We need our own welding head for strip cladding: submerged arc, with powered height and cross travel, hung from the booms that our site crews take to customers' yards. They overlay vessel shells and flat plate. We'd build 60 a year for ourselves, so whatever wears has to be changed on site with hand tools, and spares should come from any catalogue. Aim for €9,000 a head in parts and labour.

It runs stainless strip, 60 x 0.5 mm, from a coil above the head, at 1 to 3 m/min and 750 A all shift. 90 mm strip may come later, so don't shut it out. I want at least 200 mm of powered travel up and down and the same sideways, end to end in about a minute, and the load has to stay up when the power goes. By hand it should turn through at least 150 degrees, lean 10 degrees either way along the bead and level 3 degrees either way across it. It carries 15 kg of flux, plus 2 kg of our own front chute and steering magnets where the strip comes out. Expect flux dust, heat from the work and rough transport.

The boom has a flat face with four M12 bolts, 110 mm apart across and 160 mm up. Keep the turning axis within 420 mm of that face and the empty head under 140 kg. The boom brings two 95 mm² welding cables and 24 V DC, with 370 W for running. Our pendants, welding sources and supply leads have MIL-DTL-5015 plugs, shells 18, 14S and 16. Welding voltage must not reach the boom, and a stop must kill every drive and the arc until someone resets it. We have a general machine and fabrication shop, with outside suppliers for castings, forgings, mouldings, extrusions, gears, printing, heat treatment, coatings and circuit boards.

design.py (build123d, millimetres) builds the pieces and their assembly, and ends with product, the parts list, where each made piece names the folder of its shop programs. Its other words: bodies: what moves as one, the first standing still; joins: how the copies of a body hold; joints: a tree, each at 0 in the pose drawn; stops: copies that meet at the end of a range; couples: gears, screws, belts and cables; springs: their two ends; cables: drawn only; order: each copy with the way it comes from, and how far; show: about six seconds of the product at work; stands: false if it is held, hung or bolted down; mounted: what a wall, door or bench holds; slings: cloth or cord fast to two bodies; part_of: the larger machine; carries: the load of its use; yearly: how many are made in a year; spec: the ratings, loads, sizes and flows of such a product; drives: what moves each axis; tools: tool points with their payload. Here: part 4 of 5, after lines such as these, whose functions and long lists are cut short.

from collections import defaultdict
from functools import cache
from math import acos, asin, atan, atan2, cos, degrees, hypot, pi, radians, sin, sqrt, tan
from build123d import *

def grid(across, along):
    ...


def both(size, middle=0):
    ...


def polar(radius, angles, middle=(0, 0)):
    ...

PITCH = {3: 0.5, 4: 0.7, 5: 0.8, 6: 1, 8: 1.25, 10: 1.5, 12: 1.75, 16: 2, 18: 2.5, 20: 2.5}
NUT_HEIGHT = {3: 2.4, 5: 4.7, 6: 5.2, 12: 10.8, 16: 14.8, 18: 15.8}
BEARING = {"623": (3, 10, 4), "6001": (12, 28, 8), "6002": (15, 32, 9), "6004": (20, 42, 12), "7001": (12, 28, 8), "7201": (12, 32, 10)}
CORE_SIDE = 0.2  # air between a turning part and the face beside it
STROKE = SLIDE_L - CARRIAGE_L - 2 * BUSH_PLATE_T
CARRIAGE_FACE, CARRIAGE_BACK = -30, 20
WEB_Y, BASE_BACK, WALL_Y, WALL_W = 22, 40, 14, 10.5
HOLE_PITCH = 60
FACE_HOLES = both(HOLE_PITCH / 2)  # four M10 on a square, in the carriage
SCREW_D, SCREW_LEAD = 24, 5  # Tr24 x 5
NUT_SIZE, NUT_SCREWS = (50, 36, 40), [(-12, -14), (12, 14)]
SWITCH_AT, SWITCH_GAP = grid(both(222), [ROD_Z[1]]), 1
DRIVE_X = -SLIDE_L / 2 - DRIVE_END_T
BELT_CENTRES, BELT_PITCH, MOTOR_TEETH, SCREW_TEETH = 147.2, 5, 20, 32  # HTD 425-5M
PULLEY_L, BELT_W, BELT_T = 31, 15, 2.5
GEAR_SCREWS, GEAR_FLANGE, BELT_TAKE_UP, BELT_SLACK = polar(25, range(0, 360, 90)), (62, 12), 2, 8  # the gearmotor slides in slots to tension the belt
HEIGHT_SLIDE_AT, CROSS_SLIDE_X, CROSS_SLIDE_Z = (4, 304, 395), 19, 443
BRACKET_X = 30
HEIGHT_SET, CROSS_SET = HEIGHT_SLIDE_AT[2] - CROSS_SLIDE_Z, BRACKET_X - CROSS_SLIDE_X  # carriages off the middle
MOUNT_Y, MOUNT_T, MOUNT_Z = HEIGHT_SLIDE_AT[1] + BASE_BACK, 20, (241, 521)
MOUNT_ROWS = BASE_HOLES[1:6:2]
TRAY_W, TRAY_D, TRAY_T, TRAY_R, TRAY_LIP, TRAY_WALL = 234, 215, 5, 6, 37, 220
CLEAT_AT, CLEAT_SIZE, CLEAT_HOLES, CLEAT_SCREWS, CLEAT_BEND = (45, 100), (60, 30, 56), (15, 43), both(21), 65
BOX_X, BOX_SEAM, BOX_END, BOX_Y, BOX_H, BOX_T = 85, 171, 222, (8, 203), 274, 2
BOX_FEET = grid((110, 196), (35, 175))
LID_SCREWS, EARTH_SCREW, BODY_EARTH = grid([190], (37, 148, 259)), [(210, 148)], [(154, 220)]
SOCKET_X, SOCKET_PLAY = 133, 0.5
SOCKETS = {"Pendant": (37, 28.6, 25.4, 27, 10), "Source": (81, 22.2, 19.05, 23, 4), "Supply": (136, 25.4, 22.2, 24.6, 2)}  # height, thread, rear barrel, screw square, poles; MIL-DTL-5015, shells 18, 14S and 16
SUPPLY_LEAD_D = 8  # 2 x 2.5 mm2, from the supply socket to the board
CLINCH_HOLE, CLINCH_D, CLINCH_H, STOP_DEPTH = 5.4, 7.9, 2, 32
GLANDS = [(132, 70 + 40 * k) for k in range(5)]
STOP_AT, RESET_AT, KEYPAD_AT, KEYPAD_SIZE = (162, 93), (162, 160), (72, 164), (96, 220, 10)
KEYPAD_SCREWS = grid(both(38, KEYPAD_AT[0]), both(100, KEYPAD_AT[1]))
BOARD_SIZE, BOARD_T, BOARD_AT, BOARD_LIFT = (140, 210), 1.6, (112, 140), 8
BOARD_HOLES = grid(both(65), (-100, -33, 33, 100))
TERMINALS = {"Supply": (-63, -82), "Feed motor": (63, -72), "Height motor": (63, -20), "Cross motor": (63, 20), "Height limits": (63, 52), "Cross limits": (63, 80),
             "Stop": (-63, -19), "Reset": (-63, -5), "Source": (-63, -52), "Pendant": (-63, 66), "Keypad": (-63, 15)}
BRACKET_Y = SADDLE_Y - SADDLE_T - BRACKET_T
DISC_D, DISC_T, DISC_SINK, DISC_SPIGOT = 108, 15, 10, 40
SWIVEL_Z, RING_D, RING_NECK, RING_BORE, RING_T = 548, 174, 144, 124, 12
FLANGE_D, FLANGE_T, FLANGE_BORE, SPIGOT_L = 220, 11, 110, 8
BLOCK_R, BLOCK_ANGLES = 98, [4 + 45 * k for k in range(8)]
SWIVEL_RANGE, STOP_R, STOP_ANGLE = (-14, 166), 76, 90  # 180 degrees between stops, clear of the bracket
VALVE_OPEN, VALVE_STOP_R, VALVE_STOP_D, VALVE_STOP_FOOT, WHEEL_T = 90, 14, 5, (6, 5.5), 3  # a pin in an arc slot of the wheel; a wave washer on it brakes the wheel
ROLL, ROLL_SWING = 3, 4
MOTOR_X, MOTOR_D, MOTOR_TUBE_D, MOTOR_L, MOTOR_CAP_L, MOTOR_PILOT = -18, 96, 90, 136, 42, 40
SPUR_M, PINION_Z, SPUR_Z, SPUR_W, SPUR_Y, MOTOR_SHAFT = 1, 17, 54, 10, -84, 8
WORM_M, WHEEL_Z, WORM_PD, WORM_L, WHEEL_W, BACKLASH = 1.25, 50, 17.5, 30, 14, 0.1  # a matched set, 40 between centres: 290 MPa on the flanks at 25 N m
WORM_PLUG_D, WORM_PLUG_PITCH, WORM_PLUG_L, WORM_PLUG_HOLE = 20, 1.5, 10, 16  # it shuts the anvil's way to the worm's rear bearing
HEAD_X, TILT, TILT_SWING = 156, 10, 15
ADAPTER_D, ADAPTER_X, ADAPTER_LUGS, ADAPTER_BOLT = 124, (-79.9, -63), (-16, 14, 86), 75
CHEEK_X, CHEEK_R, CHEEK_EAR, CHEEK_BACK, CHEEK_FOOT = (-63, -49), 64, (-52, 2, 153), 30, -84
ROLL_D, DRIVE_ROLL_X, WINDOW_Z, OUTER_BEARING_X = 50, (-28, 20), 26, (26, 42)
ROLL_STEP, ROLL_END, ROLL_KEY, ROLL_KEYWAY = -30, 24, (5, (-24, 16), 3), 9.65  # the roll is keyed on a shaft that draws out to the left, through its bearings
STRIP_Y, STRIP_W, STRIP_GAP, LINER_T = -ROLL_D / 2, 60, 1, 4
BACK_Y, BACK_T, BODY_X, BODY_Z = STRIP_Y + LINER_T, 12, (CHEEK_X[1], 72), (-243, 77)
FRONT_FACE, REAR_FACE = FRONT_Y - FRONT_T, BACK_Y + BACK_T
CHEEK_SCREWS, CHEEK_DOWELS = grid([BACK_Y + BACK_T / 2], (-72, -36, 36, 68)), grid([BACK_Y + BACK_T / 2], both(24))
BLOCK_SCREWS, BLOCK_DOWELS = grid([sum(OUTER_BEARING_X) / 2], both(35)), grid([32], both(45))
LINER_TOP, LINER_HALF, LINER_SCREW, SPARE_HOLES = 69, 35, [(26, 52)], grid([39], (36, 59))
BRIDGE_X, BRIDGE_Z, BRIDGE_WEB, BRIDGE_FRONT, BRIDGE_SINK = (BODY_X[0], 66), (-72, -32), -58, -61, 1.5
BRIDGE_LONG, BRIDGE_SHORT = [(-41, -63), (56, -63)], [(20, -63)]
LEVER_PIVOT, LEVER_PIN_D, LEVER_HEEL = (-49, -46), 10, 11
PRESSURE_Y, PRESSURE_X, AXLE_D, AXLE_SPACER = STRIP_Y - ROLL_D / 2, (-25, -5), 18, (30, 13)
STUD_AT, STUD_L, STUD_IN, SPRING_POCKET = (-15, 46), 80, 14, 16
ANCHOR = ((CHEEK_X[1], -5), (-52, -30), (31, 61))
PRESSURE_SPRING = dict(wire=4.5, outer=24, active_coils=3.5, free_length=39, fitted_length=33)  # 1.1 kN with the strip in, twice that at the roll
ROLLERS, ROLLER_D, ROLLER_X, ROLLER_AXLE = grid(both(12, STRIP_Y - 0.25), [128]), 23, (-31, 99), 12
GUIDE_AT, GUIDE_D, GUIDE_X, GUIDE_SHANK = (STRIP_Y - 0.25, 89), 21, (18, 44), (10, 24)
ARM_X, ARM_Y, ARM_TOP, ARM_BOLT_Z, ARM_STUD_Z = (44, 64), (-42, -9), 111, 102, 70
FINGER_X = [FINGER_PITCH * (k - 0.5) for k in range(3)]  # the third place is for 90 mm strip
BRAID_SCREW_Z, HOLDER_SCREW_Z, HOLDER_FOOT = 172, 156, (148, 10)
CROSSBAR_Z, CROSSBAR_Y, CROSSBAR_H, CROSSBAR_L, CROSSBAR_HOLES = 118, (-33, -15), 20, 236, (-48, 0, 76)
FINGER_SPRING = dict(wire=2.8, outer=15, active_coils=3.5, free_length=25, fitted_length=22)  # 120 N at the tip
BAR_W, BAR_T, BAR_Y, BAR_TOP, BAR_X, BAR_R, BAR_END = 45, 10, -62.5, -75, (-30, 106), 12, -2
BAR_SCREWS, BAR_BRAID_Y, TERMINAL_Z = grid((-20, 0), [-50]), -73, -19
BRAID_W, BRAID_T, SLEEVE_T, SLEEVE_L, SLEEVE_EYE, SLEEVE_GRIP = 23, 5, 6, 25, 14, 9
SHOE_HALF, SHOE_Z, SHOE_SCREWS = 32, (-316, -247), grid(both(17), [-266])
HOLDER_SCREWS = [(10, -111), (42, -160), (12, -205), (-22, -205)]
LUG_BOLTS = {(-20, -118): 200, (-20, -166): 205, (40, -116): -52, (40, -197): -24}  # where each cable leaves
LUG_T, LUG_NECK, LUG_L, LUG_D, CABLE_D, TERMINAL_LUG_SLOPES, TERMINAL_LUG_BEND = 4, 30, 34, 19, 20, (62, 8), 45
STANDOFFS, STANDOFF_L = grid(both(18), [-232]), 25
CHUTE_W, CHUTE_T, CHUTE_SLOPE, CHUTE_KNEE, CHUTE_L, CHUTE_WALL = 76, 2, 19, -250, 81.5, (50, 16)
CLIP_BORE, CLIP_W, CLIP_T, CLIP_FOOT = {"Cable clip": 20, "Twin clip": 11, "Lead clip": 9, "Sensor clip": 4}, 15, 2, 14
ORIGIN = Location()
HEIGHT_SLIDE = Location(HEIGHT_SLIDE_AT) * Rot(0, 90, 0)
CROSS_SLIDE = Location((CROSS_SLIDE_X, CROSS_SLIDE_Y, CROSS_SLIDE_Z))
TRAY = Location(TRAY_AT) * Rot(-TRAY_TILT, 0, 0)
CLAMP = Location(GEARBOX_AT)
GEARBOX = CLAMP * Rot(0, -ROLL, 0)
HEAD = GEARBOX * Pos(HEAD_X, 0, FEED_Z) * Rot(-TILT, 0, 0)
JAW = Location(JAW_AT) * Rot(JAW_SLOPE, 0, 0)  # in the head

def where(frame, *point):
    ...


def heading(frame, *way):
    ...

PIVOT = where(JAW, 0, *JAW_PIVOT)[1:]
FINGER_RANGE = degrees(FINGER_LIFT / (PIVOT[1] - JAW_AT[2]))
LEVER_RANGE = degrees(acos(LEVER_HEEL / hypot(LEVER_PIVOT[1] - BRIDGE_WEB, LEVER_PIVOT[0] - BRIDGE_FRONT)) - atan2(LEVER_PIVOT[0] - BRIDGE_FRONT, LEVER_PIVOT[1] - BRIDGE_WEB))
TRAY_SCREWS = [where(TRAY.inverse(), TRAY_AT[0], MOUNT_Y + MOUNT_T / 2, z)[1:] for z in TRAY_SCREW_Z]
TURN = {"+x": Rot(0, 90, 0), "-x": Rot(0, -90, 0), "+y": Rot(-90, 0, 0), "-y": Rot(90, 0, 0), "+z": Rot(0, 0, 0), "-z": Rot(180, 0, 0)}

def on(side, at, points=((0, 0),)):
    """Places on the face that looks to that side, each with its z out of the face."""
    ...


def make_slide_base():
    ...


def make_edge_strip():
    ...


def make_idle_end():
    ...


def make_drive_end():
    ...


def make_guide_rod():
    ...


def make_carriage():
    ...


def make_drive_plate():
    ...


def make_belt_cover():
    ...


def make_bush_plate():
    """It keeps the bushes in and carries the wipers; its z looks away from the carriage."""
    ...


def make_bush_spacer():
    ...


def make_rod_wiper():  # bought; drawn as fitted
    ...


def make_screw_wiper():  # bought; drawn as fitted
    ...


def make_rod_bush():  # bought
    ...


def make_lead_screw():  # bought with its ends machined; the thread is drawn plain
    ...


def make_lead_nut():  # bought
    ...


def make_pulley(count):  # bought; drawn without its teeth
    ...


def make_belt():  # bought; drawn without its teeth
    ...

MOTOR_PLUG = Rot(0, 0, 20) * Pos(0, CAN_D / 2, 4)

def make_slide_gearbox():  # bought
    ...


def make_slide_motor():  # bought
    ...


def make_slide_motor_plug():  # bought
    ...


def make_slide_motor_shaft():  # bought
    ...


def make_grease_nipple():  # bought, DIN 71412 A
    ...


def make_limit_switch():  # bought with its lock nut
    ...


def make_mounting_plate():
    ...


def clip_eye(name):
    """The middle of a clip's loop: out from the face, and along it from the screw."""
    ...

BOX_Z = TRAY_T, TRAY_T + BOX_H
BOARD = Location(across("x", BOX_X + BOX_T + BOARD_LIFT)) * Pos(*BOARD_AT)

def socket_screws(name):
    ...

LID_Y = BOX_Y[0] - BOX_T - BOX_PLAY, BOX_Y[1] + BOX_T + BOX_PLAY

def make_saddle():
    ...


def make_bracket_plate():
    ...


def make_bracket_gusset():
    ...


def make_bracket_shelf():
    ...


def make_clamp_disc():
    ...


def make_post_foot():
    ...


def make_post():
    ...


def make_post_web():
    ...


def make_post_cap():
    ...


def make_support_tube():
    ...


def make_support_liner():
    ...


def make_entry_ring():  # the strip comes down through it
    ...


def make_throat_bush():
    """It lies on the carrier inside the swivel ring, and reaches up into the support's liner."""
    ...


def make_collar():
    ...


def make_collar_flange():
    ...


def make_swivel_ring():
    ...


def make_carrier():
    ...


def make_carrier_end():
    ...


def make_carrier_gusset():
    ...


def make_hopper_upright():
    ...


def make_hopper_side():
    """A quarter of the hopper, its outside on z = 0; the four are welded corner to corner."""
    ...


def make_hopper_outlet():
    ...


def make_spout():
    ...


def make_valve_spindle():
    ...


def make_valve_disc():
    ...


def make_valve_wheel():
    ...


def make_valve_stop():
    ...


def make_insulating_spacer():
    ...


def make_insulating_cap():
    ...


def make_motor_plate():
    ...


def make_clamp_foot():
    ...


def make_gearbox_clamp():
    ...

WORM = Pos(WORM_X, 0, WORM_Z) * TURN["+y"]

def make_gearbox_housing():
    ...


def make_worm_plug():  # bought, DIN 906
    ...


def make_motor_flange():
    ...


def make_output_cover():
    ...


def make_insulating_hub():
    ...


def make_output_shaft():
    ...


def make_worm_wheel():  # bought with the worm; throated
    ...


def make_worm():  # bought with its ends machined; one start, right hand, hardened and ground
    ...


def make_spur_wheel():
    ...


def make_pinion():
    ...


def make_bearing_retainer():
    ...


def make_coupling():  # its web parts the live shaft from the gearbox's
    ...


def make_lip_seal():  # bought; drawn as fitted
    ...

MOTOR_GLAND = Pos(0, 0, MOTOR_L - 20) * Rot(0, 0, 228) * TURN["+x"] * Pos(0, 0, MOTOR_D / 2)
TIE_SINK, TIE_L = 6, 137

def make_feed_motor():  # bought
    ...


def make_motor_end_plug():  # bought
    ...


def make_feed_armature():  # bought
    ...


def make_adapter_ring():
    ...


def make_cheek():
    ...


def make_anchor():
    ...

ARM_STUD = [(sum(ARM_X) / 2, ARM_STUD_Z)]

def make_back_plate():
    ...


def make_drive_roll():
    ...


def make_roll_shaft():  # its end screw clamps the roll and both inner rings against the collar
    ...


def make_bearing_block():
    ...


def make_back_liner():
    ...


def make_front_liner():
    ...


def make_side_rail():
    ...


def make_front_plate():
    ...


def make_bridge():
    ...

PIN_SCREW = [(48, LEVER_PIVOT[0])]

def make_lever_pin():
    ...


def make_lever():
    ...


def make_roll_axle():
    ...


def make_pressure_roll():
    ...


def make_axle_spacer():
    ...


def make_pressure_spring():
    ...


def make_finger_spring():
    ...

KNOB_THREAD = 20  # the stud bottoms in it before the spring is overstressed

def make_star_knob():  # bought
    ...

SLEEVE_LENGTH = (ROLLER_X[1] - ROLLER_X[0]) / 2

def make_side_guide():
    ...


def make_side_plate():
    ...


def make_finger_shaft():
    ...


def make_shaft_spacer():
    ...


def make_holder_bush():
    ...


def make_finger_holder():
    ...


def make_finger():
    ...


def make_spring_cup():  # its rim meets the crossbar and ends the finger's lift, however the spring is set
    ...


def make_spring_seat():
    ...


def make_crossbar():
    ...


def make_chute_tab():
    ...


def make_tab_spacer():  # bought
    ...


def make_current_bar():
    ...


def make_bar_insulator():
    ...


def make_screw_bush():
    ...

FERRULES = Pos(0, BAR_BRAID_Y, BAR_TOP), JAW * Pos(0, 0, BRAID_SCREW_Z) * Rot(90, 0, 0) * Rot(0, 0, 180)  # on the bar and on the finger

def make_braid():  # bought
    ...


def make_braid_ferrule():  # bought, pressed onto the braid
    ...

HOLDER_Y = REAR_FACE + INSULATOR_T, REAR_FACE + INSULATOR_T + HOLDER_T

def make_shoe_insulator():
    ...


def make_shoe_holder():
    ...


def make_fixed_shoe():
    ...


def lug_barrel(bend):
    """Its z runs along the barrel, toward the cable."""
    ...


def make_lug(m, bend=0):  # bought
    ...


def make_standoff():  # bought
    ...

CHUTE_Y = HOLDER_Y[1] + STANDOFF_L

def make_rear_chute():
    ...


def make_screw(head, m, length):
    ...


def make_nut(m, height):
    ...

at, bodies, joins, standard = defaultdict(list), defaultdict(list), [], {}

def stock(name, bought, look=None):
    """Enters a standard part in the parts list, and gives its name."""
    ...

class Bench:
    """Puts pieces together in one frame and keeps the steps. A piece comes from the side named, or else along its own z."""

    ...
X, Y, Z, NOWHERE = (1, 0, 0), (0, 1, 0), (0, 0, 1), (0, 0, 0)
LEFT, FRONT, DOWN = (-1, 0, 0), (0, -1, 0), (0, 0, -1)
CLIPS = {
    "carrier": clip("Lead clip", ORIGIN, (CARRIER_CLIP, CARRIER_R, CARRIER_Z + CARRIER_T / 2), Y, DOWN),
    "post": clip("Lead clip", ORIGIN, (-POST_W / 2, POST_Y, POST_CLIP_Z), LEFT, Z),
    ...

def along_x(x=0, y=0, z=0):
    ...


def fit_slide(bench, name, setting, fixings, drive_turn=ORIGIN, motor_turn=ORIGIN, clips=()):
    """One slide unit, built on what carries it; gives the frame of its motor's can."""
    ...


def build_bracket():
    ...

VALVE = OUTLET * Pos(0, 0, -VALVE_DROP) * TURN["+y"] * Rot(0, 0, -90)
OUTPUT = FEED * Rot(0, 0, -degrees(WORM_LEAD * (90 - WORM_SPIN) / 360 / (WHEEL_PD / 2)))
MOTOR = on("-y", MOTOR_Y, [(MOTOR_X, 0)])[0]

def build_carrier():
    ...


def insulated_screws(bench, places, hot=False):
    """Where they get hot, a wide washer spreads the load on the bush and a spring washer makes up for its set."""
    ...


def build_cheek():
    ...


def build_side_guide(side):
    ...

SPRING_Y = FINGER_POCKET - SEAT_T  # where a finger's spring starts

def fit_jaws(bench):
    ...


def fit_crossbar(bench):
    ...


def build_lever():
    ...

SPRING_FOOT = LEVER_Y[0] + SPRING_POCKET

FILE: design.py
SPRING_TOP = SPRING_FOOT - PRESSURE_SPRING["fitted_length"]
TERMINAL = [(BAR_Y, TERMINAL_Z)]
TERMINAL_LUGS = [on("+x", BAR_X[1] + k * LUG_T, TERMINAL)[0] * Rot(0, 0, 90 - slope) for k, slope in enumerate(TERMINAL_LUG_SLOPES)]
SHOE_LUGS = [on("+y", HOLDER_Y[1], [point])[0] * Rot(0, 0, -angle) for point, angle in LUG_BOLTS.items()]


def fit_shoe(bench):
    shoe = Bench(HEAD, "head", "bright")
    shoe.put("Shoe holder")
    shoe.put("Fixed shoe", side="-y")
    shoe.screws("cap", 8, 20, on("+y", HOLDER_Y[1] - 6, SHOE_SCREWS))
    bench.put("Shoe insulator", side="+y")
    bench.mount("shoe", shoe, "+y", 60)
    insulated_screws(bench, on("+y", HOLDER_Y[1], HOLDER_SCREWS), hot=True)
    bench.put("Shoe lug", SHOE_LUGS)
    bench.screws("hex", 12, 20, bench.washers(12, [lug * Pos(0, 0, LUG_T) for lug in SHOE_LUGS]))
    bench.put("Chute stand-off", on("+y", HOLDER_Y[1], STANDOFFS))
    bench.put("Rear chute", side="+y", travel=90)
    bench.screws("cap", 6, 10, on("+y", CHUTE_Y + CHUTE_T, STANDOFFS))


def fit_current_bar(bench):
    bar = Bench(HEAD, "head", "bright")
    bar.put("Current bar")
    bar.screws("rod", 16, 75, on("+x", BAR_X[1] + 44, TERMINAL))
    bar.nuts(16, bar.washers(16, on("-x", BAR_X[1] - BAR_T, TERMINAL)), "brass")
    for lug in TERMINAL_LUGS:
        bar.put("Terminal lug", lug, travel=80)
    bar.nuts(16, bar.washers(16, on("+x", BAR_X[1] + 2 * LUG_T, TERMINAL)), "brass")
    bar.put("Bar insulator")
    bar.put("Bridge", side="+z")
    insulated_screws(bar, on("-z", BAR_TOP - BAR_T, BAR_SCREWS))
    bench.mount("current bar", bar, "-y", 90)
    bench.screws("cap", 6, 50, on("-y", BRIDGE_FRONT + BRIDGE_SINK, BRIDGE_LONG))
    bench.screws("cap", 6, 30, on("-y", BRIDGE_FRONT + BRIDGE_SINK, BRIDGE_SHORT))
    for k, x in enumerate(FINGER_X[:2], 1):
        braid, ferrules = bench.copy("Braid", Pos(x, 0, 0)), [bench.copy("Braid ferrule", Pos(x, 0, 0) * place, body) for place, body in zip(FERRULES, ("head", f"finger {k}"))]
        joins.extend([braid, ferrule, "crimp"] for ferrule in ferrules)
        bench.step([braid, *ferrules], "-y", 70)
    bench.screws("hex", 6, 16, bench.washers(6, on("+z", BAR_TOP + SLEEVE_T, grid(FINGER_X[:2], [BAR_BRAID_Y]))))
    for k, x in enumerate(FINGER_X[:2], 1):
        bench.screws("cap", 6, 30, bench.washers(6, [JAW * p for p in on("-y", -SLEEVE_T, [(x, BRAID_SCREW_Z)])], body=f"finger {k}"), body=f"finger {k}")


def fit_guides(bench):
    bench.mount("left guide", build_side_guide("-x"), "+x", 30)
    bench.screws("set", 6, 20, on("+y", GUIDE_AT[0] + GUIDE_SHANK[0] / 2 + 20, [(sum(CHEEK_X) / 2, GUIDE_AT[1])]))
    arm = Bench(HEAD, "head")
    joins.append([*arm.put("Guide arm"), "Side guide-2", "clamp"])
    arm.mount("right guide", build_side_guide("+x"), "-x", 40)
    arm.screws("hex", 8, 30, on("-y", ARM_Y[0], [(sum(ARM_X) / 2, ARM_BOLT_Z)]), "black")
    bench.screws("rod", 6, 40, on("-y", REAR_FACE - 1 - 40, ARM_STUD))
    bench.mount("guide arm", arm, "-y", 60)
    bench.nuts(6, bench.washers(6, on("-y", ARM_Y[0], ARM_STUD)))
    for k, point in enumerate(ROLLERS):
        bench.put("Roller axle", along_x(0, *point), travel=30)
        for n in (0, 1):
            bench.put("Roller sleeve", along_x(ROLLER_X[0] + CORE_SIDE + n * (SLEEVE_LENGTH + CORE_SIDE), *point), travel=140, body=f"roller {2 * k + n + 1}")
    bench.screws("cap", 6, 16, bench.washers(6, on("+x", ROLLER_X[1] + 3 * CORE_SIDE, ROLLERS), True), locked=True)


def fit_drive_roll(bench):
    """The roll drops in between its bearings from behind, and the shaft is pushed through all three."""
    spin = HEAD.inverse() * GEARBOX * OUTPUT * Pos(0, 0, HEAD_X)
    bench.put("Drive roll", spin, "+y", 70, "feed shaft")
    bench.put(stock("support washer", "support washer DIN 988 15 x 21 x 2"), along_x(ROLL_END), "+y", body="feed shaft")
    shaft = Bench(HEAD * spin, "feed shaft")
    shaft.put("Roll shaft")
    shaft.put(stock("roll key", "key DIN 6885 A 5 x 5 x 40"), Pos(7.5 - ROLL_KEY[2], 0, 0), "+x", 20)
    bench.mount("roll shaft", shaft, "-x", 130)
    bench.screws("cap", 6, 16, bench.washers(6, on("+x", OUTER_BEARING_X[0] + BEARING["6002"][2]), True, "feed shaft"), body="feed shaft", locked=True)


def build_feeder():
    bench, housing = Bench(HEAD, "head", "bright"), Bench(HEAD, "head")
    [plate] = bench.put("Back plate")
    for places in (on("-x", BODY_X[0], CHEEK_DOWELS), on("+y", REAR_FACE, BLOCK_DOWELS)):
        bench.dowels(places, plate)
    housing.put("Bearing block")
    housing.bearing("6002", along_x(OUTER_BEARING_X[0]), "feed shaft", "head", "-x")
    bench.mount("bearing block", housing, "+y", 60)
    bench.screws("cap", 6, 20, on("+y", REAR_FACE + 12, BLOCK_SCREWS))
    fit_shoe(bench)
    bench.put("Back liner", side="-y")
    bench.screws("countersunk", 4, 12, on("-y", STRIP_Y + 0.4, LINER_SCREW))
    bench.put("Front liner", side="-y")
    bench.put("Side rail", side="-y")
    fit_jaws(bench)
    fit_crossbar(bench)
    fit_current_bar(bench)
    bench.mount("lever", build_lever(), Rot(45, 0, 0), 80)
    bench.put("Lever pin", along_x(0, *LEVER_PIVOT), "-x", 130)
    bench.screws("set", 6, 10, on("+z", LEVER_PIVOT[1] + LEVER_PIN_D / 2 + 10, PIN_SCREW))
    bench.mount("cheek", build_cheek(), "-x", 70)
    bench.screws("cap", 6, 20, on("-x", CHEEK_X[0] + 6.5, CHEEK_SCREWS))
    fit_drive_roll(bench)
    bench.screws("rod", 10, STUD_L, on("-y", ANCHOR[1][0] + STUD_IN - STUD_L, [STUD_AT]), locked=True)
    bench.put("Pressure spring", on("-y", SPRING_FOOT, [STUD_AT]), travel=70)
    bench.put("Star knob", bench.washers(10, on("-y", SPRING_TOP, [STUD_AT]), True, "knob"), body="knob")
    fit_guides(bench)
    return bench


def build_drive_box():
    bench, posts = Bench(TRAY, "mount"), [(BOARD_AT[0] + a, BOARD_AT[1] + b) for a, b in BOARD_HOLES]
    box = bench.put("Box body")
    bench.put(stock("board stand-off", "STANDOFF M3x10"), on("+x", BOX_X, posts), "-x", 20, press=box)  # these and the nuts are clinched
    for side, y in (("+y", BOX_Y[0] + BOX_T), ("-y", BOX_Y[1] - BOX_T)):
        bench.put(stock("clinch nut", "CLINCH M4"), on(side, y, LID_SCREWS), travel=10, press=box)
    for name, (z, *_) in SOCKETS.items():
        bench.step([bench.copy(f"{name} {part}", on("-y", BOX_Y[0], [(SOCKET_X, z)])[0]) for part in ("socket", "insert")], "-y", 30)
        bench.screws("pan", 3, 8, on("-y", BOX_Y[0] - 2, socket_screws(name)), "black")
        bench.nuts(3, on("+y", BOX_Y[0] + BOX_T, socket_screws(name)))
    bench.screws("pan", 5, 10, bench.washers(5, on("-y", BOX_Y[0], BODY_EARTH)), "bright")
    bench.nuts(5, on("+y", BOX_Y[0] + BOX_T, BODY_EARTH))
    bench.put(stock("gland", "GLAND M16"), on("+y", BOX_Y[1], GLANDS), travel=20)
    bench.put("Gland nut", on("-y", BOX_Y[1] - BOX_T, GLANDS), travel=15)
    return bench


def fit_tray(bench):
    bench = Bench(TRAY, "mount").carries_on(bench)
    bench.put("Tray", side="+x")
    bench.screws("cap", 8, 20, on("+x", TRAY_T, TRAY_SCREWS))
    bench.put("Cable cleat", Pos(TRAY_T, *CLEAT_AT), "+x")
    bench.screws("cap", 5, 65, on("+x", TRAY_T + CLEAT_SIZE[0], [(CLEAT_AT[0], CLEAT_AT[1] + z) for z in CLEAT_SCREWS]))
    bench.mount("drive box", build_drive_box(), "+z", 60)
    feet, way_in = on("+z", BOX_Z[0] + BOX_T, BOX_FEET), [heading(TRAY, 0, 0, 45), heading(TRAY, 140, 0, 0)]
    bench.screws("cap", 5, 8, bench.washers(5, feet, path=way_in), path=way_in)
    bench.put("Drive board", BOARD, path=[heading(TRAY, 20, 0, 0), heading(TRAY, 0, 0, 10), heading(TRAY, 130, 0, 0)])
    bench.screws("pan", 3, 8, [BOARD * p for p in on("+z", BOARD_T, BOARD_HOLES)])
    lid = Bench(TRAY, "mount")
    lid.put("Box lid")
    lid.put("Keypad", Pos(BOX_END, *KEYPAD_AT), "+x")
    lid.screws("pan", 4, 8, on("-x", BOX_END - BOX_T, KEYPAD_SCREWS))
    lid.put("Stop button", on("+x", BOX_END, [STOP_AT]))
    lid.put("Reset button", on("+x", BOX_END, [RESET_AT]))
    lid.put("Button nut", on("-x", BOX_END - BOX_T, [STOP_AT, RESET_AT]))
    lid.screws("pan", 5, 10, lid.washers(5, on("-y", LID_Y[0], EARTH_SCREW)), "bright")
    lid.nuts(5, on("+y", LID_Y[0] + BOX_T, EARTH_SCREW))
    bench.mount("lid", lid, "+x", 0, path=[heading(TRAY, 0, 0, TRAY_LIP), heading(TRAY, 90, 0, 0)])
    for side, y in zip(("-y", "+y"), LID_Y):
        bench.screws("pan", 4, 8, on(side, y, LID_SCREWS), "bright")


line = Bench(ORIGIN, "mount")
line.put("Mounting plate", Pos(0, MOUNT_Y, 0))
HEIGHT_CAN = fit_slide(Bench(HEIGHT_SLIDE, "mount").carries_on(line), "height", HEIGHT_SET, MOUNT_ROWS, Rot(90, 0, 0), Rot(-90, 0, 0))
CROSS_CAN = fit_slide(Bench(CROSS_SLIDE, "height carriage").carries_on(line), "cross", CROSS_SET, both(HOLE_PITCH / 2, HEIGHT_SLIDE_AT[0] - CROSS_SLIDE_X), clips=("under slide", "slide left", "slide right"))
line.body = "cross carriage"
line.mount("bracket", build_bracket(), "-y", 60)
[DISC] = on("-y", BRACKET_Y, [(BRACKET_X, CROSS_SLIDE_Z)])
line.put("Clamp disc", DISC, travel=80)
line.screws("cap", 10, 45, [DISC * p for p in on("+z", DISC_T - DISC_SINK, grid(FACE_HOLES, FACE_HOLES))])
hanging = build_carrier()
hanging.mount("feeder", build_feeder(), GEARBOX * TURN["+x"], 60)
Bench(HEAD, "head").carries_on(hanging).screws("set", 6, 16, on("-z", -ADAPTER_D / 2 - 0.5, [(sum(ADAPTER_X) / 2, 0)]), locked=True)
line.mount("carrier", hanging, "-z", 60)
for angle, place in zip(BLOCK_ANGLES, on("+z", SWIVEL_Z + FLANGE_T, polar(BLOCK_R, BLOCK_ANGLES))):
    spoke = Rot(0, 0, angle)
    sideways = {"path": [(0, 0, -13), (130 if angle < 90 else -130, 0, 0)]} if 45 < angle < 135 else {}  # the bracket stands behind these two
    line.put("Clamp block", spoke * Pos(BLOCK_R, 0, SWIVEL_Z), spoke * TURN["+x"], 45, **sideways)
    line.screws("cap", 10, 35, [place])
line.body = "mount"
line.clips("edge", "ear", "top 1", "top 2")
fit_tray(line)


# ================================================================ parts list
STEEL, STAINLESS, ALUMINIUM, PHENOLIC = "mild steel S235", "stainless steel 304", "aluminium 6061-T6", "phenolic laminate"
MADE = [  # material, finish, pieces
    (STEEL, "white paint", ["Mounting plate", "Tray", "Bracket plate", "Bracket gusset", "Bracket shelf", "Collar flange", "Collar", "Swivel ring", "Carrier", "Carrier end", "Carrier gusset"]),
    (STEEL, "#c9b99a paint", ["Support tube", "Post", "Post web", "Post foot", "Post cap"]),
    (STEEL, "blackened steel", ["Edge strip", "Idle end", "Drive end", "Clamp disc", "Clamp block", "Motor plate", "Clamp foot", "Gearbox clamp", "Adapter ring", "Cheek", "Anchor", "Bearing block", "Bearing retainer"]),
    ("steel C45", "blackened steel", ["Roll axle"]),
    ("steel DC01", "black paint", ["Box body", "Box lid"]),
    ("hardened shaft steel", "steel", ["Guide rod"]),
    ("steel C45", "steel", ["Output shaft", "Roll shaft"]),
    ("case-hardening steel 16MnCr5", "steel", ["Pinion", "Spur wheel", "Drive roll", "Pressure roll"]),
    ("spring steel", "steel", ["Pressure spring", "Finger spring"]),
    (STAINLESS, "stainless steel", ["Hopper side", "Hopper upright", "Hopper outlet", "Spout", "Valve disc", "Valve wheel", "Valve stop", "Back plate", "Front plate", "Side rail", "Bridge", "Lever", "Lever pin", "Axle spacer",
                                    "Roller axle", "Side guide", "Guide arm", "Side plate", "Finger shaft", "Shaft spacer", "Finger holder", "Crossbar", "Chute tab", "Rear chute"]),
    (ALUMINIUM, "black anodised", ["Slide base", "Carriage", "Bush plate", "Drive plate", "Saddle"]),
    (ALUMINIUM, "aluminium", ["Bush spacer", "Motor flange", "Output cover"]),
    ("aluminium A356", "cast aluminium", ["Gearbox housing"]),
    ("brass C360", "brass", ["Valve spindle"]),
    ("copper", "copper", ["Finger", "Fixed shoe", "Shoe holder", "Current bar"]),
    (PHENOLIC, "#b01828 plastic", ["Back liner", "Front liner", "Bar insulator", "Shoe insulator"]),
    (PHENOLIC, "#6b4420 plastic", ["Insulating hub", "Coupling", "Holder bush", "Spring seat", "Spring cup", "Screw bush", "Insulating cap"]),
    ("acetal (POM)", "white plastic", ["Insulating spacer", "Roller sleeve", "Throat bush", "Entry ring"]),
    ("HDPE", "white plastic", ["Support liner"]),
    ("PA12", "black plastic", ["Belt cover"]),
    ("FR4", "green", ["Drive board"]),
]


def thread(male, d, first, last, pitch=None):
    return {"male": male, "d": d, "pitch": pitch or PITCH[d], "from": first, "to": last}


def bought(name, material, finish, grams=None, threads=()):
    return {"bought": name, "material": material, "finish": finish, **({"grams": grams} if grams else {}), **({"threads": list(threads)} if threads else {})}


GEARMOTOR = "DC motor 24 V 60 W with worm gear, 100 rpm, 4 N m"
FEED_MOTOR = "permanent magnet DC motor 24 V 200 W, 3600 rpm, 0.53 N m"
LEAD_SCREW = "lead screw Tr24 x 5 with bronze block nut, ends machined"
WORM_SET = "worm gear set, module 1.25, 50 to 1, 40 mm centres, with throated bronze wheel and hardened, ground worm"
BRAID = "flexible copper braid 95 mm2 with pressed ferrules"
SHAFT_END = lambda z: [thread(False, 6, (0, 0, z - PULLEY_L + 0.5), (0, 0, z - PULLEY_L + 15.5))]
BOUGHT = {
    "Rod bush": bought("sintered bronze bush 20 x 25 x 30", "sintered bronze", "bronze"),
    "Rod wiper": bought("sealing ring 20 x 28 x 4", "rubber NBR", "black rubber"),
    "Screw wiper": bought("felt ring 22 x 36 x 4", "felt", "white plastic", 1),
    "Lead screw": bought(LEAD_SCREW, "steel C45", "blackened steel", threads=SHAFT_END(DRIVE_X)),
    "Lead nut": bought(LEAD_SCREW, "phosphor bronze", "bronze", threads=[thread(False, 6, (x, -NUT_SIZE[1] / 2, z), (x, 9 - NUT_SIZE[1] / 2, z)) for x, z in NUT_SCREWS]),
    "Pulley": bought(f"timing pulley HTD {MOTOR_TEETH}-5M-15, 12 mm bore with flat", ALUMINIUM, "aluminium"),
    "Screw pulley": bought(f"timing pulley HTD {SCREW_TEETH}-5M-15, 12 mm bore with flat", ALUMINIUM, "aluminium"),
    "Grease nipple": bought("grease nipple DIN 71412 A, M6", "steel", "zinc steel", threads=[thread(True, 6, (0, 0, 0), (0, 0, -5.5))]),
    "Belt": bought("timing belt HTD 425-5M-15", "rubber", "black rubber"),
    "Slide gearbox": bought(GEARMOTOR, "aluminium A380", "cast aluminium", 450, [thread(False, 6, (0, y, z), (GEAR_FLANGE[1], y, z)) for y, z in GEAR_SCREWS]),
    "Slide motor": bought(GEARMOTOR, "steel", "red paint", 850),
    "Slide motor plug": bought(GEARMOTOR, "PA6", "white plastic", 10),
    "Slide motor shaft": bought(GEARMOTOR, "steel", "steel", 120, SHAFT_END(0)),
    "Limit switch": bought("inductive proximity switch M12 x 1, NPN, 10 to 30 V, 4 mm", "brass", "nickel", 25, [thread(True, 12, (0, 0, CARRIAGE_BACK + SWITCH_GAP - BASE_BACK), (0, 0, 0), 1)]),
    "Cable cleat": bought("twin cable cleat 2 x 20 mm", "PA6", "black plastic"),
    **{name: bought(f"cable clip for {bore} mm, M5", "PA6", "black plastic") for name, bore in CLIP_BORE.items()},
    "Keypad": bought("panel keypad, 8 keys, I2C, 5 V", "ABS", "black plastic", 150, [thread(False, 4, (0, y - KEYPAD_AT[0], z - KEYPAD_AT[1]), (8, y - KEYPAD_AT[0], z - KEYPAD_AT[1])) for y, z in KEYPAD_SCREWS]),
    "Stop button": bought("emergency stop button 22 mm, latching, normally closed, 24 V 2 A", "PA6", "red plastic", 30, [thread(True, 22, (0, 0, 0), (0, 0, -14), 1)]),
    "Reset button": bought("push button 22 mm, flush, normally open, 24 V 2 A", "PA6", "#1f6fe0 plastic", 25, [thread(True, 22, (0, 0, 0), (0, 0, -14), 1)]),
    "Button nut": bought("ring nut M22 x 1", "PA6", "black plastic", threads=[thread(False, 22, (0, 0, 0), (0, 0, 7), 1)]),
    "Gland nut": bought("gland lock nut M16 x 1.5", "PA6", "black plastic", threads=[thread(False, 16, (0, 0, 0), (0, 0, 5), 1.5)]),
    "Lip seal": bought("lip seal 20 x 35 x 7", "rubber NBR", "black rubber"),
    "Worm plug": bought("taper screw plug DIN 906, M20 x 1.5, with thread sealant", "steel", "zinc steel", threads=[thread(True, WORM_PLUG_D, (0, 0, 0), (0, 0, -WORM_PLUG_L), WORM_PLUG_PITCH)]),
    "Worm": bought(WORM_SET, "case-hardened steel 16MnCr5, ground", "steel", threads=[thread(False, 4, (0, 0, SPUR_Y + 0.5), (0, 0, SPUR_Y + 10.5))]),
    "Worm wheel": bought(WORM_SET, "phosphor bronze", "bronze"),
    "Feed motor": bought(FEED_MOTOR, "steel", "black paint", 2900),
    "Motor end plug": bought(FEED_MOTOR, "aluminium", "aluminium", 10),
    "Feed armature": bought(FEED_MOTOR, "steel", "steel", 1300),
    "Motor through bolt": bought("through bolt M5 x 137, supplied with the motor", "steel", "blackened steel", threads=[thread(True, 5, (0, 0, 20 - TIE_L), (0, 0, -TIE_L))]),
    "Axle nut": bought("hexagon nut M18", "steel", "blackened steel", threads=[thread(False, 18, (0, 0, 0), (0, 0, NUT_HEIGHT[18]))]),
    "Star knob": bought("star knob DIN 6336, 63 mm, M10", "bakelite", "black plastic", 70, [thread(False, 10, (0, 0, 0), (0, 0, KNOB_THREAD))]),
    "Tab spacer": bought("spacer sleeve 5.3 x 10 x 8", STAINLESS, "stainless steel"),
    "Braid": bought(BRAID, "copper", "copper", 70),
    "Braid ferrule": bought(BRAID, "copper", "copper"),
    "Shoe lug": bought("tubular cable lug 95 mm2, M12, with shrink sleeve", "copper", "black rubber"),
    "Terminal lug": bought("tubular cable lug 95 mm2, M16, 45 degrees", "copper", "tin"),
    "Chute stand-off": bought("insulating stand-off M6 x 25, male and female", "bakelite", "red plastic", threads=[thread(True, 6, (0, 0, 0), (0, 0, -10)), thread(False, 6, (0, 0, STANDOFF_L), (0, 0, STANDOFF_L - 11))]),
}
for socket, kind in (("Supply", "16-11, power inlet 24 V DC 23 A"), ("Source", "14S-2, 4 poles"), ("Pendant", "18-1, 10 poles")):
    BOUGHT[f"{socket} socket"] = bought(f"box mount socket MIL-DTL-5015, {kind}", "aluminium", "black paint")
    BOUGHT[f"{socket} insert"] = bought(f"box mount socket MIL-DTL-5015, {kind}", "PA6", "#1f6fe0 plastic")
for name, part in standard.items():
    if part["bought"].startswith(("steel washer", "support washer", "key")):
        part.update(material="steel", finish="zinc steel")
    if part["bought"].startswith(("angular", "conical")):
        part.update(material="hardened steel", finish="steel")
pieces = {name: {"folder": name.lower().replace(" ", "_"), "material": material, "finish": finish} for material, finish, names in MADE for name in names} | BOUGHT | standard
PLANNED = {"Roller axle": [thread(True, 10, (0, 0, CHEEK_X[1] - 13), (0, 0, CHEEK_X[1] - 3))],
           "Cheek": [thread(False, 10, (CHEEK_X[0], y, z), (CHEEK_X[1], y, z)) for y, z in ROLLERS],
           "Anchor": [thread(False, 10, (STUD_AT[0], ANCHOR[1][0], STUD_AT[1]), (STUD_AT[0], ANCHOR[1][0] + 15, STUD_AT[1]))]}
for name, threads in PLANNED.items():
    pieces[name]["threads"] = threads


# ================================================================ motion
def joint(name, kind, carrier, frame, point, axis, span=None, moves=None, **more):
    return {"name": name, "type": kind, "on": carrier, "moves": moves or name, "at": where(frame, *point), "axis": heading(frame, *axis), **({"range": span} if span else {}), **more}


HEIGHT_RANGE, CROSS_RANGE = both(STROKE / 2, HEIGHT_SET), both(STROKE / 2, -CROSS_SET)
ROLL_RANGE, TILT_RANGE = both(ROLL_SWING, -ROLL), both(TILT_SWING, TILT)
KNOB_RANGE, KNOB_SLACK = (-120, 13 * 360), 4 * 360
joints = [
    joint("height", "slide", "mount", HEIGHT_SLIDE, NOWHERE, (-1, 0, 0), HEIGHT_RANGE, "height carriage"),
    joint("height screw", "hinge", "mount", HEIGHT_SLIDE, NOWHERE, X),
    joint("height rotor", "hinge", "mount", at["Slide motor shaft"][0], NOWHERE, Z),
    joint("cross", "slide", "height carriage", CROSS_SLIDE, NOWHERE, X, CROSS_RANGE, "cross carriage"),
    joint("cross screw", "hinge", "height carriage", CROSS_SLIDE, NOWHERE, X),
    joint("cross rotor", "hinge", "height carriage", at["Slide motor shaft"][1], NOWHERE, Z),
    joint("swivel", "hinge", "cross carriage", ORIGIN, (0, 0, SWIVEL_Z), Z, SWIVEL_RANGE, "carrier", holds_by=["Clamp block-1", "Swivel ring-1"]),
    joint("valve", "hinge", "carrier", VALVE, NOWHERE, DOWN, (0, VALVE_OPEN), holds_by=["Valve stop-1", "Valve wheel-1"]),
    joint("roll", "hinge", "carrier", CLAMP, NOWHERE, FRONT, ROLL_RANGE, "gearbox", holds_by=["Gearbox clamp-1", "Gearbox housing-1"]),
    joint("feed", "hinge", "gearbox", HEAD, NOWHERE, X, None, "feed shaft"),
    joint("worm", "hinge", "gearbox", GEARBOX * WORM, NOWHERE, Z),
    joint("armature", "hinge", "gearbox", GEARBOX, (MOTOR_X, 0, 0), Y),
    joint("tilt", "hinge", "gearbox", HEAD, NOWHERE, X, TILT_RANGE, "head", holds_by=["Adapter ring-1", "Insulating hub-1"]),
    joint("knob", "screw", "head", HEAD, (STUD_AT[0], 0, STUD_AT[1]), FRONT, KNOB_RANGE, pitch=PITCH[10], comes_out=True),
    joint("lever", "hinge", "head", HEAD, (0, *LEVER_PIVOT), X, (0, LEVER_RANGE), after={"knob": KNOB_SLACK}),
    joint("pressure roll", "hinge", "lever", HEAD, (0, PRESSURE_Y, 0), X),
    *[joint(f"finger {k}", "hinge", "head", HEAD, (0, *PIVOT), (-1, 0, 0), (0, FINGER_RANGE)) for k in (1, 2)],
    *[joint(f"roller {k + 1}", "hinge", "head", HEAD, (0, *ROLLERS[k // 2]), X) for k in range(4)],
]
stops = [{"joint": name, "at": end, "between": between} for name, span, pairs in (
    ("height", HEIGHT_RANGE, (["Bush plate-2", "Idle end-1"], ["Bush plate-1", "Drive end-1"])),
    ("cross", CROSS_RANGE, (["Bush plate-3", "Drive end-2"], ["Bush plate-4", "Idle end-2"])),
    ("swivel", SWIVEL_RANGE, 2 * [["Swivel ring-1", "Stop pin-1"]]),
    ("valve", (0, VALVE_OPEN), 2 * [["Valve wheel-1", "Valve stop-1"]]),
    ("roll", ROLL_RANGE, 2 * [["Gearbox housing-1", "Set screw M6x12-1"]]),
    ("tilt", TILT_RANGE, 2 * [["Set screw M6x16-1", "Insulating hub-1"]]),
    ("lever", (0, LEVER_RANGE), (["Pressure roll-1", "Drive roll-1"], ["Lever-1", "Bridge-1"])),
    *[(f"finger {k}", (0, FINGER_RANGE), ([f"Finger-{k}", "Fixed shoe-1"], [f"Spring cup-{k}", "Crossbar-1"])) for k in (1, 2)],
) for end, between in zip(span, pairs)] + [{"joint": "knob", "at": KNOB_RANGE[0], "between": ["Star knob-1", f"Stud M10x{STUD_L}-1"]}]
couples = [
    *[{"follows": f"{name} screw", "drive": name, "ratio": hand * 360 / SCREW_LEAD, "between": [f"Lead screw-{k}", f"Lead nut-{k}"], "unit": True} for k, name, hand in ((1, "height", 1), (2, "cross", -1))],
    *[{"follows": f"{name} rotor", "drive": f"{name} screw", "between": [f"Pulley-{k}", f"Screw pulley-{k}"], "belt": f"Belt-{k}"} for k, name in ((1, "height"), (2, "cross"))],
    {"follows": "worm", "drive": "feed", "ratio": WHEEL_Z, "between": ["Worm-1", "Worm wheel-1"]},
    {"follows": "armature", "drive": "worm", "ratio": -SPUR_Z / PINION_Z, "between": ["Pinion-1", "Spur wheel-1"]},
    {"follows": "pressure roll", "drive": "feed", "between": ["Pressure roll-1", "Drive roll-1"], "friction": True},  # in use the strip lies between them
]
springs = [
    {"copy": "Pressure spring-1", "from": ["lever", where(HEAD, STUD_AT[0], SPRING_FOOT, STUD_AT[1])], "to": ["knob", where(HEAD, STUD_AT[0], SPRING_TOP, STUD_AT[1])]},
    *[{"copy": f"Finger spring-{k}", "from": [f"finger {k}", where(HEAD * JAW, x, SPRING_Y, CROSSBAR_Z)], "to": ["head", where(HEAD * JAW, x, SPRING_Y - FINGER_SPRING["fitted_length"], CROSSBAR_Z)]} for k, x in enumerate(FINGER_X[:2], 1)],
]


# ================================================================ cables
def cable(d, *runs, finish="black rubber"):
    """Each run is a body, a frame and points in that frame."""
    stations = [(body, Vector(where(frame, *point))) for body, frame, *points in runs for point in points]
    ways = [(b[1] - a[1]) / (b[1] - a[1]).length ** 2 for a, b in zip(stations, stations[1:])]
    return {"d": d, "finish": finish, "through": [[body, tuple(point), tuple((before + after).normalized())] for (body, point), before, after in zip(stations, ways[:1] + ways, ways + ways[-1:])]}


def from_lug(lug, bend=0):
    return "head", HEAD * lug * lug_barrel(bend), (0, 0, LUG_L - 2), (0, 0, LUG_L + 8)


def backward(run):
    return *run[:2], *run[:1:-1]


def through_cleat(k):
    return "mount", TRAY, *[(TRAY_T + CLEAT_HOLES[k], CLEAT_AT[0] + y, CLEAT_AT[1]) for y in (-25, -15, 15, 25, 90)]


def terminal(name):
    return where(BOARD, *TERMINALS[name], BOARD_T + 10)


def through_clip(name, body, way=1, shift=(0, 0)):
    kind, place = CLIPS[name]
    return body, place * Pos(0, *clip_eye(kind)), *[(way * x, *shift) for x in (-CLIP_W / 2 - 3, *both(CLIP_W / 2), CLIP_W / 2 + 3)]


def over_mount(shift):
    """Up the edge of the mounting plate and along its top, clear of the boom's flange."""
    a, b = shift
    return [through_clip("edge", "mount", -1, shift), ("mount", Pos(-a, b, a), (-69, 377, 518), (-40, 376, 533)), *[through_clip(name, "mount", 1, (b, a)) for name in ("top 1", "top 2")],
            ("mount", Pos(0, b, a), (110, 388, 532))]


def into_box(k, name, shift=0):
    """Between the tray's wall and the box, and in through a gland behind; the two glands of the limit switches have inserts with two holes."""
    x, z, turn = GLANDS[k][0], GLANDS[k][1] + shift, 34
    return ("mount", TRAY, (40, -20, 245 + 11 * k + shift), (x - 2 * turn, 85, 165 + z / 3 + shift), (x - 2 * turn, BOX_Y[1] - 25, z + 20 - 4 * k), *[(a, b, z) for a, b in polar(turn, (180, 135, 90, 45, 0), (x - turn, BOX_Y[1] + 32))],
            *[(x, BOX_Y[1] + y, z) for y in (24, -2, -8)], terminal(name))


def from_switch(k, body):
    return body, at["Limit switch"][k], (0, 0, 12), (0, 0, 20)


def from_plug(can, body):
    return body, can * MOTOR_PLUG, (0, 6, 32), (0, 6, 45), (0, 9, 85)


def up_to_cleat(k):
    """Behind the cross slide's way, and clear of the tray's edge."""
    return "mount", TRAY, *[(TRAY_T + CLEAT_HOLES[k], *point) for point in polar(CLEAT_BEND, (190, 157, 123), (CLEAT_AT[0] - 25, CLEAT_AT[1] - CLEAT_BEND))]

# 24 V 17 A from the supply socket, through the fuse F1, 20 A. Behind the fuse F2, 2 A: the stop circuit, the limit switches and the 5 V 0.5 A converter for the controller A1.
# Stop circuit: the box's stop button, the pendant's, and a reset button that K3 holds. It feeds the coils of K1, K2 and K4 and the gate drivers' 12 V, and A1 reads it.
# Drives' 24 V, behind K1 and K2 in series, 30 A each; three MOSFET bridges with shunts: feed motor, limit 10 A, gland 1; height motor, 2.6 A, limit 3.3 A, gland 2; cross motor, the same, gland 3.
# Inputs of A1: height limit switches, gland 4; cross limit switches, gland 5; keypad; pendant socket. K4 enables the welding source, through the source socket.
cables = [
    cable(CABLE_D, from_lug(TERMINAL_LUGS[1], TERMINAL_LUG_BEND), ("head", ORIGIN, (185, 23, 288), (212, 35, 246), (234, 25, 201), (237, 13, 155), (216, 2, 115), (183, -7, 98), (151, -13, 98)), backward(from_lug(SHOE_LUGS[3]))),
    cable(CABLE_D, from_lug(TERMINAL_LUGS[0], TERMINAL_LUG_BEND), ("head", ORIGIN, (187, -12, 232), (208, 0, 193), (208, 8, 153), (187, 10, 125), (152, 6, 118), (121, 0, 133)), backward(from_lug(SHOE_LUGS[2]))),
    cable(CABLE_D, from_lug(SHOE_LUGS[0]), ("head", ORIGIN, (-116, 4, 143), (-127, 26, 76), (-105, 40, 13), (-69, 60, -45), (-18, 84, -74)),
          ("mount", ORIGIN, (28, 108, -84), (97, 150, -54), (123, 200, -3), (143, 270, 62), (160, 335, 144)), up_to_cleat(1), through_cleat(1)),
    cable(CABLE_D, from_lug(SHOE_LUGS[1]), ("head", ORIGIN, (-113, -7, 80), (-120, 21, 15), (-101, 50, -40), (-61, 83, -69)),
          ("mount", ORIGIN, (-9, 116, -74), (62, 152, -47), (98, 204, -3), (120, 272, 62), (137, 335, 144)), up_to_cleat(0), through_cleat(0)),
    cable(9, ("gearbox", GEARBOX * MOTOR * MOTOR_GLAND, (0, 0, 7), (0, 0, 14)), ("gearbox", ORIGIN, (-219, -200, 263), (-224, -140, 259), (-220, -100, 273), (-224, -60, 286), (-226, 30, 310), (-220, 88, 360)),
          ("carrier", ORIGIN, (-203, 108, 430), (-176, 110, 468)), through_clip("carrier", "carrier", -1), ("carrier", ORIGIN, (-94, 113, 466), (-82, 118, 430)),
          ("cross carriage", ORIGIN, (-80, 126, 362), (-92, 133, 328), (-121, 139, 316), (-148, 142, 330), (-156, 143, 370), (-132, 138, 480), (-92, 112, 580), (-68, 102, 625), (-53, 116, 651)),
          through_clip("post", "cross carriage"), ("cross carriage", ORIGIN, (-52, 190, 648), (-66, 198, 615), (-80, 178, 578), (-80, 167, 535), (-70, 169, 470)), through_clip("bracket", "cross carriage"),
          ("cross carriage", ORIGIN, (-72, 164, 360), (-76, 155, 300)), ("height carriage", ORIGIN, (-86, 161, 266), (-106, 184, 254), (-124, 205, 272), (-132, 212, 305), (-134, 216, 332), (-134, 228, 353)),
          through_clip("under slide", "height carriage"), ("height carriage", ORIGIN, (-133, 295, 352), (-130, 306, 324)), ("mount", ORIGIN, (-124, 310, 272), (-117, 328, 242), (-104, 360, 243), (-93, 377, 282), (-89, 378, 380)),
          *over_mount((4.8, 0)), into_box(0, "Feed motor")),
    cable(7, from_plug(HEIGHT_CAN, "mount"), ("mount", ORIGIN, (-118, 580, 632), (-80, 600, 612), (-10, 530, 580), (50, 440, 550), (110, 420, 528)), into_box(1, "Height motor")),
    cable(7, from_plug(CROSS_CAN, "height carriage"), ("height carriage", ORIGIN, (-224, 362, 180), (-217, 378, 240), (-208, 335, 350), (-198, 296, 415), (-180, 284, 440)), through_clip("slide left", "height carriage", 1, (0, -2)),
          ("height carriage", ORIGIN, (-114, 288, 437), (-104, 304, 405)), ("mount", ORIGIN, (-104, 316, 325), (-100, 334, 290), (-88, 366, 290), (-79, 381, 330), (-78, 381, 400)), *over_mount((-5.5, 2.5)), into_box(2, "Cross motor")),
    *[cable(3, (body, can * MOTOR_PLUG, (0, 6, 0), (0, 5, -12), (0, -2, -23), (0, -12, -27), (0, -19.5, -27)), finish="red plastic") for can, body in ((HEIGHT_CAN, "mount"), (CROSS_CAN, "height carriage"))],  # the motors' own leads
    cable(4, from_switch(0, "mount"), ("mount", ORIGIN, (58, 392, 608), (105, 415, 570)), into_box(3, "Height limits", 2.2)),
    cable(4, from_switch(1, "mount"), ("mount", ORIGIN, (57, 384, 182), (80, 390, 230), (102, 380, 330), (106, 371, 400)), through_clip("ear", "mount", -1, (0, 2.2)), ("mount", ORIGIN, (112, 378, 488), (140, 402, 522)),
          into_box(3, "Height limits", -2.2)),
    cable(4, from_switch(2, "height carriage"), ("height carriage", ORIGIN, (-202, 311, 480), (-194, 312, 461), (-178, 290, 452)), through_clip("slide left", "height carriage", 1, (0, 3.5)),
          ("height carriage", ORIGIN, (-110, 286, 443), (-96, 300, 408)), ("mount", ORIGIN, (-91, 320, 330), (-88, 340, 300), (-82, 362, 308), (-80, 372, 345), (-80, 372, 400)), *over_mount((-3, -5.5)), into_box(4, "Cross limits", 2.2)),
    cable(4, from_switch(3, "height carriage"), ("height carriage", ORIGIN, (233, 311, 486), (208, 308, 480), (168, 283, 472)), through_clip("slide right", "height carriage", -1), ("height carriage", ORIGIN, (104, 282, 465), (96, 294, 440)),
          ("mount", ORIGIN, (96, 304, 360), (97, 322, 308), (98, 352, 312), (100, 368, 360), (102, 370, 405)), through_clip("ear", "mount", -1, (0, -2.2)), ("mount", ORIGIN, (104, 374, 495), (128, 392, 540)),
          into_box(4, "Cross limits", -2.2)),
    *[cable(d, ("mount", TRAY, (SOCKET_X, BOX_Y[0] + 12, z), (SOCKET_X, BOX_Y[0] + 22, z), *way, terminal(name)), finish="grey plastic")
      for (name, (z, *_)), d, way in zip(SOCKETS.items(), (5, 5, SUPPLY_LEAD_D), ([(148, 52, 55), (150, 56, 120), (135, 52, 190)], [(124, 45, 84)], [(134, 44, 132), (135, 56, 120), (135, 61, 102), (131, 60, 84), (121, 55, 68)]))],
    *[cable(4, ("mount", TRAY, (BOX_END - STOP_DEPTH, y, z), (BOX_END - 52, y - 14, z), (140, 80, BOARD_AT[1] + TERMINALS[name][1]), terminal(name)), finish="red plastic") for name, (y, z) in (("Stop", STOP_AT), ("Reset", RESET_AT))],
    cable(4, ("mount", TRAY, (BOX_END, *KEYPAD_AT), (BOX_END - 25, *KEYPAD_AT), (135, 64, 158), terminal("Keypad")), finish="grey plastic"),
    cable(2.5, ("mount", TRAY, (EARTH_SCREW[0][0], BOX_Y[0] + 7, EARTH_SCREW[0][1]), (200, 45, 160), (180, 60, 195), (160, 42, 218), (BODY_EARTH[0][0], BOX_Y[0] + 9, BODY_EARTH[0][1])), finish="green plastic"),  # bonds the lid
]

if __name__ == "__main__":
    assembly = Compound(children=[
        *[place * make_mounting_plate() for place in at["Mounting plate"]],  # Mounting plate
        *[place * make_slide_base() for place in at["Slide base"]],  # Slide base
        *[place * make_limit_switch() for place in at["Limit switch"]],  # Limit switch
        *[place * make_edge_strip() for place in at["Edge strip"]],  # Edge strip
        *[place * make_carriage() for place in at["Carriage"]],  # Carriage
        *[place * make_bush_spacer() for place in at["Bush spacer"]],  # Bush spacer
        *[place * make_rod_bush() for place in at["Rod bush"]],  # Rod bush
        *[place * make_screw_wiper() for place in at["Screw wiper"]],  # Screw wiper
        *[place * make_bush_plate() for place in at["Bush plate"]],  # Bush plate
        *[place * make_rod_wiper() for place in at["Rod wiper"]],  # Rod wiper
        *[place * make_lead_nut() for place in at["Lead nut"]],  # Lead nut
        *[place * make_grease_nipple() for place in at["Grease nipple"]],  # Grease nipple
        *[place * make_guide_rod() for place in at["Guide rod"]],  # Guide rod
        *[place * make_lead_screw() for place in at["Lead screw"]],  # Lead screw
        *[place * make_idle_end() for place in at["Idle end"]],  # Idle end
        *[place * make_drive_end() for place in at["Drive end"]],  # Drive end
        *[place * make_drive_plate() for place in at["Drive plate"]],  # Drive plate
        *[place * make_slide_gearbox() for place in at["Slide gearbox"]],  # Slide gearbox
        *[place * make_slide_motor() for place in at["Slide motor"]],  # Slide motor
        *[place * make_slide_motor_plug() for place in at["Slide motor plug"]],  # Slide motor plug
        *[place * make_slide_motor_shaft() for place in at["Slide motor shaft"]],  # Slide motor shaft
        *[place * make_pulley(MOTOR_TEETH) for place in at["Pulley"]],  # Pulley
        *[place * make_pulley(SCREW_TEETH) for place in at["Screw pulley"]],  # Screw pulley
        *[place * make_belt() for place in at["Belt"]],  # Belt
        *[place * make_belt_cover() for place in at["Belt cover"]],  # Belt cover
        *[place * make_bracket_plate() for place in at["Bracket plate"]],  # Bracket plate
        *[place * make_bracket_gusset() for place in at["Bracket gusset"]],  # Bracket gusset
        *[place * make_bracket_shelf() for place in at["Bracket shelf"]],  # Bracket shelf
        *[place * make_saddle() for place in at["Saddle"]],  # Saddle
        *[place * make_collar_flange() for place in at["Collar flange"]],  # Collar flange
        *[place * make_collar() for place in at["Collar"]],  # Collar
        *[place * make_support_tube() for place in at["Support tube"]],  # Support tube
        *[place * make_post_web() for place in at["Post web"]],  # Post web
        *[place * make_post() for place in at["Post"]],  # Post
        *[place * make_post_foot() for place in at["Post foot"]],  # Post foot
        *[place * make_post_cap() for place in at["Post cap"]],  # Post cap
        *[place * make_support_liner() for place in at["Support liner"]],  # Support liner
        *[place * make_entry_ring() for place in at["Entry ring"]],  # Entry ring
        *[place * make_clamp_disc() for place in at["Clamp disc"]],  # Clamp disc
        *[place * make_carrier() for place in at["Carrier"]],  # Carrier
        *[place * make_swivel_ring() for place in at["Swivel ring"]],  # Swivel ring
        *[place * make_carrier_end() for place in at["Carrier end"]],  # Carrier end
        *[place * make_carrier_gusset() for place in at["Carrier gusset"]],  # Carrier gusset
        *[place * make_throat_bush() for place in at["Throat bush"]],  # Throat bush
        *[place * make_gearbox_housing() for place in at["Gearbox housing"]],  # Gearbox housing
        *[place * make_output_shaft() for place in at["Output shaft"]],  # Output shaft
        *[place * make_worm_wheel() for place in at["Worm wheel"]],  # Worm wheel
        *[place * make_output_cover() for place in at["Output cover"]],  # Output cover
        *[place * make_lip_seal() for place in at["Lip seal"]],  # Lip seal
        *[place * make_worm_plug() for place in at["Worm plug"]],  # Worm plug
        *[place * make_insulating_hub() for place in at["Insulating hub"]],  # Insulating hub
        *[place * make_coupling() for place in at["Coupling"]],  # Coupling
        *[place * make_worm() for place in at["Worm"]],  # Worm
        *[place * make_bearing_retainer() for place in at["Bearing retainer"]],  # Bearing retainer
        *[place * make_spur_wheel() for place in at["Spur wheel"]],  # Spur wheel
        *[place * make_gearbox_clamp() for place in at["Gearbox clamp"]],  # Gearbox clamp
        *[place * make_clamp_foot() for place in at["Clamp foot"]],  # Clamp foot
        *[place * make_motor_flange() for place in at["Motor flange"]],  # Motor flange
        *[place * make_feed_motor() for place in at["Feed motor"]],  # Feed motor
        *[place * make_motor_end_plug() for place in at["Motor end plug"]],  # Motor end plug
        *[place * make_feed_armature() for place in at["Feed armature"]],  # Feed armature
        *[place * make_pinion() for place in at["Pinion"]],  # Pinion
        *[place * make_screw("cap", 5, TIE_L) for place in at["Motor through bolt"]],  # Motor through bolt
        *[place * make_motor_plate() for place in at["Motor plate"]],  # Motor plate
        *[place * make_insulating_spacer() for place in at["Insulating spacer"]],  # Insulating spacer
        *[place * make_insulating_cap() for place in at["Insulating cap"]],  # Insulating cap
        *[place * make_hopper_outlet() for place in at["Hopper outlet"]],  # Hopper outlet
        *[place * make_hopper_side() for place in at["Hopper side"]],  # Hopper side
        *[place * make_spout() for place in at["Spout"]],  # Spout
        *[place * make_hopper_upright() for place in at["Hopper upright"]],  # Hopper upright
        *[place * make_valve_spindle() for place in at["Valve spindle"]],  # Valve spindle
        *[place * make_valve_disc() for place in at["Valve disc"]],  # Valve disc
        *[place * make_valve_wheel() for place in at["Valve wheel"]],  # Valve wheel
        *[place * make_valve_stop() for place in at["Valve stop"]],  # Valve stop
        *[place * make_back_plate() for place in at["Back plate"]],  # Back plate
        *[place * make_drive_roll() for place in at["Drive roll"]],  # Drive roll
        *[place * make_roll_shaft() for place in at["Roll shaft"]],  # Roll shaft
        *[place * make_bearing_block() for place in at["Bearing block"]],  # Bearing block
        *[place * make_shoe_holder() for place in at["Shoe holder"]],  # Shoe holder
        *[place * make_fixed_shoe() for place in at["Fixed shoe"]],  # Fixed shoe
        *[place * make_shoe_insulator() for place in at["Shoe insulator"]],  # Shoe insulator
        *[place * make_screw_bush() for place in at["Screw bush"]],  # Screw bush
        *[place * make_lug(12) for place in at["Shoe lug"]],  # Shoe lug
        *[place * make_standoff() for place in at["Chute stand-off"]],  # Chute stand-off
        *[place * make_rear_chute() for place in at["Rear chute"]],  # Rear chute
        *[place * make_back_liner() for place in at["Back liner"]],  # Back liner
        *[place * make_front_liner() for place in at["Front liner"]],  # Front liner
        *[place * make_side_rail() for place in at["Side rail"]],  # Side rail
        *[place * make_front_plate() for place in at["Front plate"]],  # Front plate
        *[place * make_side_plate() for place in at["Side plate"]],  # Side plate
        *[place * make_finger_holder() for place in at["Finger holder"]],  # Finger holder
        *[place * make_holder_bush() for place in at["Holder bush"]],  # Holder bush
        *[place * make_finger() for place in at["Finger"]],  # Finger
        *[place * make_shaft_spacer() for place in at["Shaft spacer"]],  # Shaft spacer
        *[place * make_finger_shaft() for place in at["Finger shaft"]],  # Finger shaft
        *[place * make_spring_seat() for place in at["Spring seat"]],  # Spring seat
        *[place * make_spring_cup() for place in at["Spring cup"]],  # Spring cup
        *[place * make_finger_spring() for place in at["Finger spring"]],  # Finger spring
        *[place * make_crossbar() for place in at["Crossbar"]],  # Crossbar
        *[place * make_tab_spacer() for place in at["Tab spacer"]],  # Tab spacer
        *[place * make_chute_tab() for place in at["Chute tab"]],  # Chute tab
        *[place * make_current_bar() for place in at["Current bar"]],  # Current bar
        *[place * make_lug(16, TERMINAL_LUG_BEND) for place in at["Terminal lug"]],  # Terminal lug
        *[place * make_bar_insulator() for place in at["Bar insulator"]],  # Bar insulator
        *[place * make_bridge() for place in at["Bridge"]],  # Bridge
        *[place * make_braid() for place in at["Braid"]],  # Braid
        *[place * make_braid_ferrule() for place in at["Braid ferrule"]],  # Braid ferrule
        *[place * make_lever() for place in at["Lever"]],  # Lever
        *[place * make_roll_axle() for place in at["Roll axle"]],  # Roll axle
        *[place * make_axle_spacer() for place in at["Axle spacer"]],  # Axle spacer
        *[place * make_nut(18, NUT_HEIGHT[18]) for place in at["Axle nut"]],  # Axle nut
        *[place * make_pressure_roll() for place in at["Pressure roll"]],  # Pressure roll
        *[place * make_lever_pin() for place in at["Lever pin"]],  # Lever pin
        *[place * make_cheek() for place in at["Cheek"]],  # Cheek
        *[place * make_anchor() for place in at["Anchor"]],  # Anchor
        *[place * make_adapter_ring() for place in at["Adapter ring"]],  # Adapter ring
        *[place * make_pressure_spring() for place in at["Pressure spring"]],  # Pressure spring
        *[place * make_star_knob() for place in at["Star knob"]],  # Star knob
        *[place * make_side_guide() for place in at["Side guide"]],  # Side guide
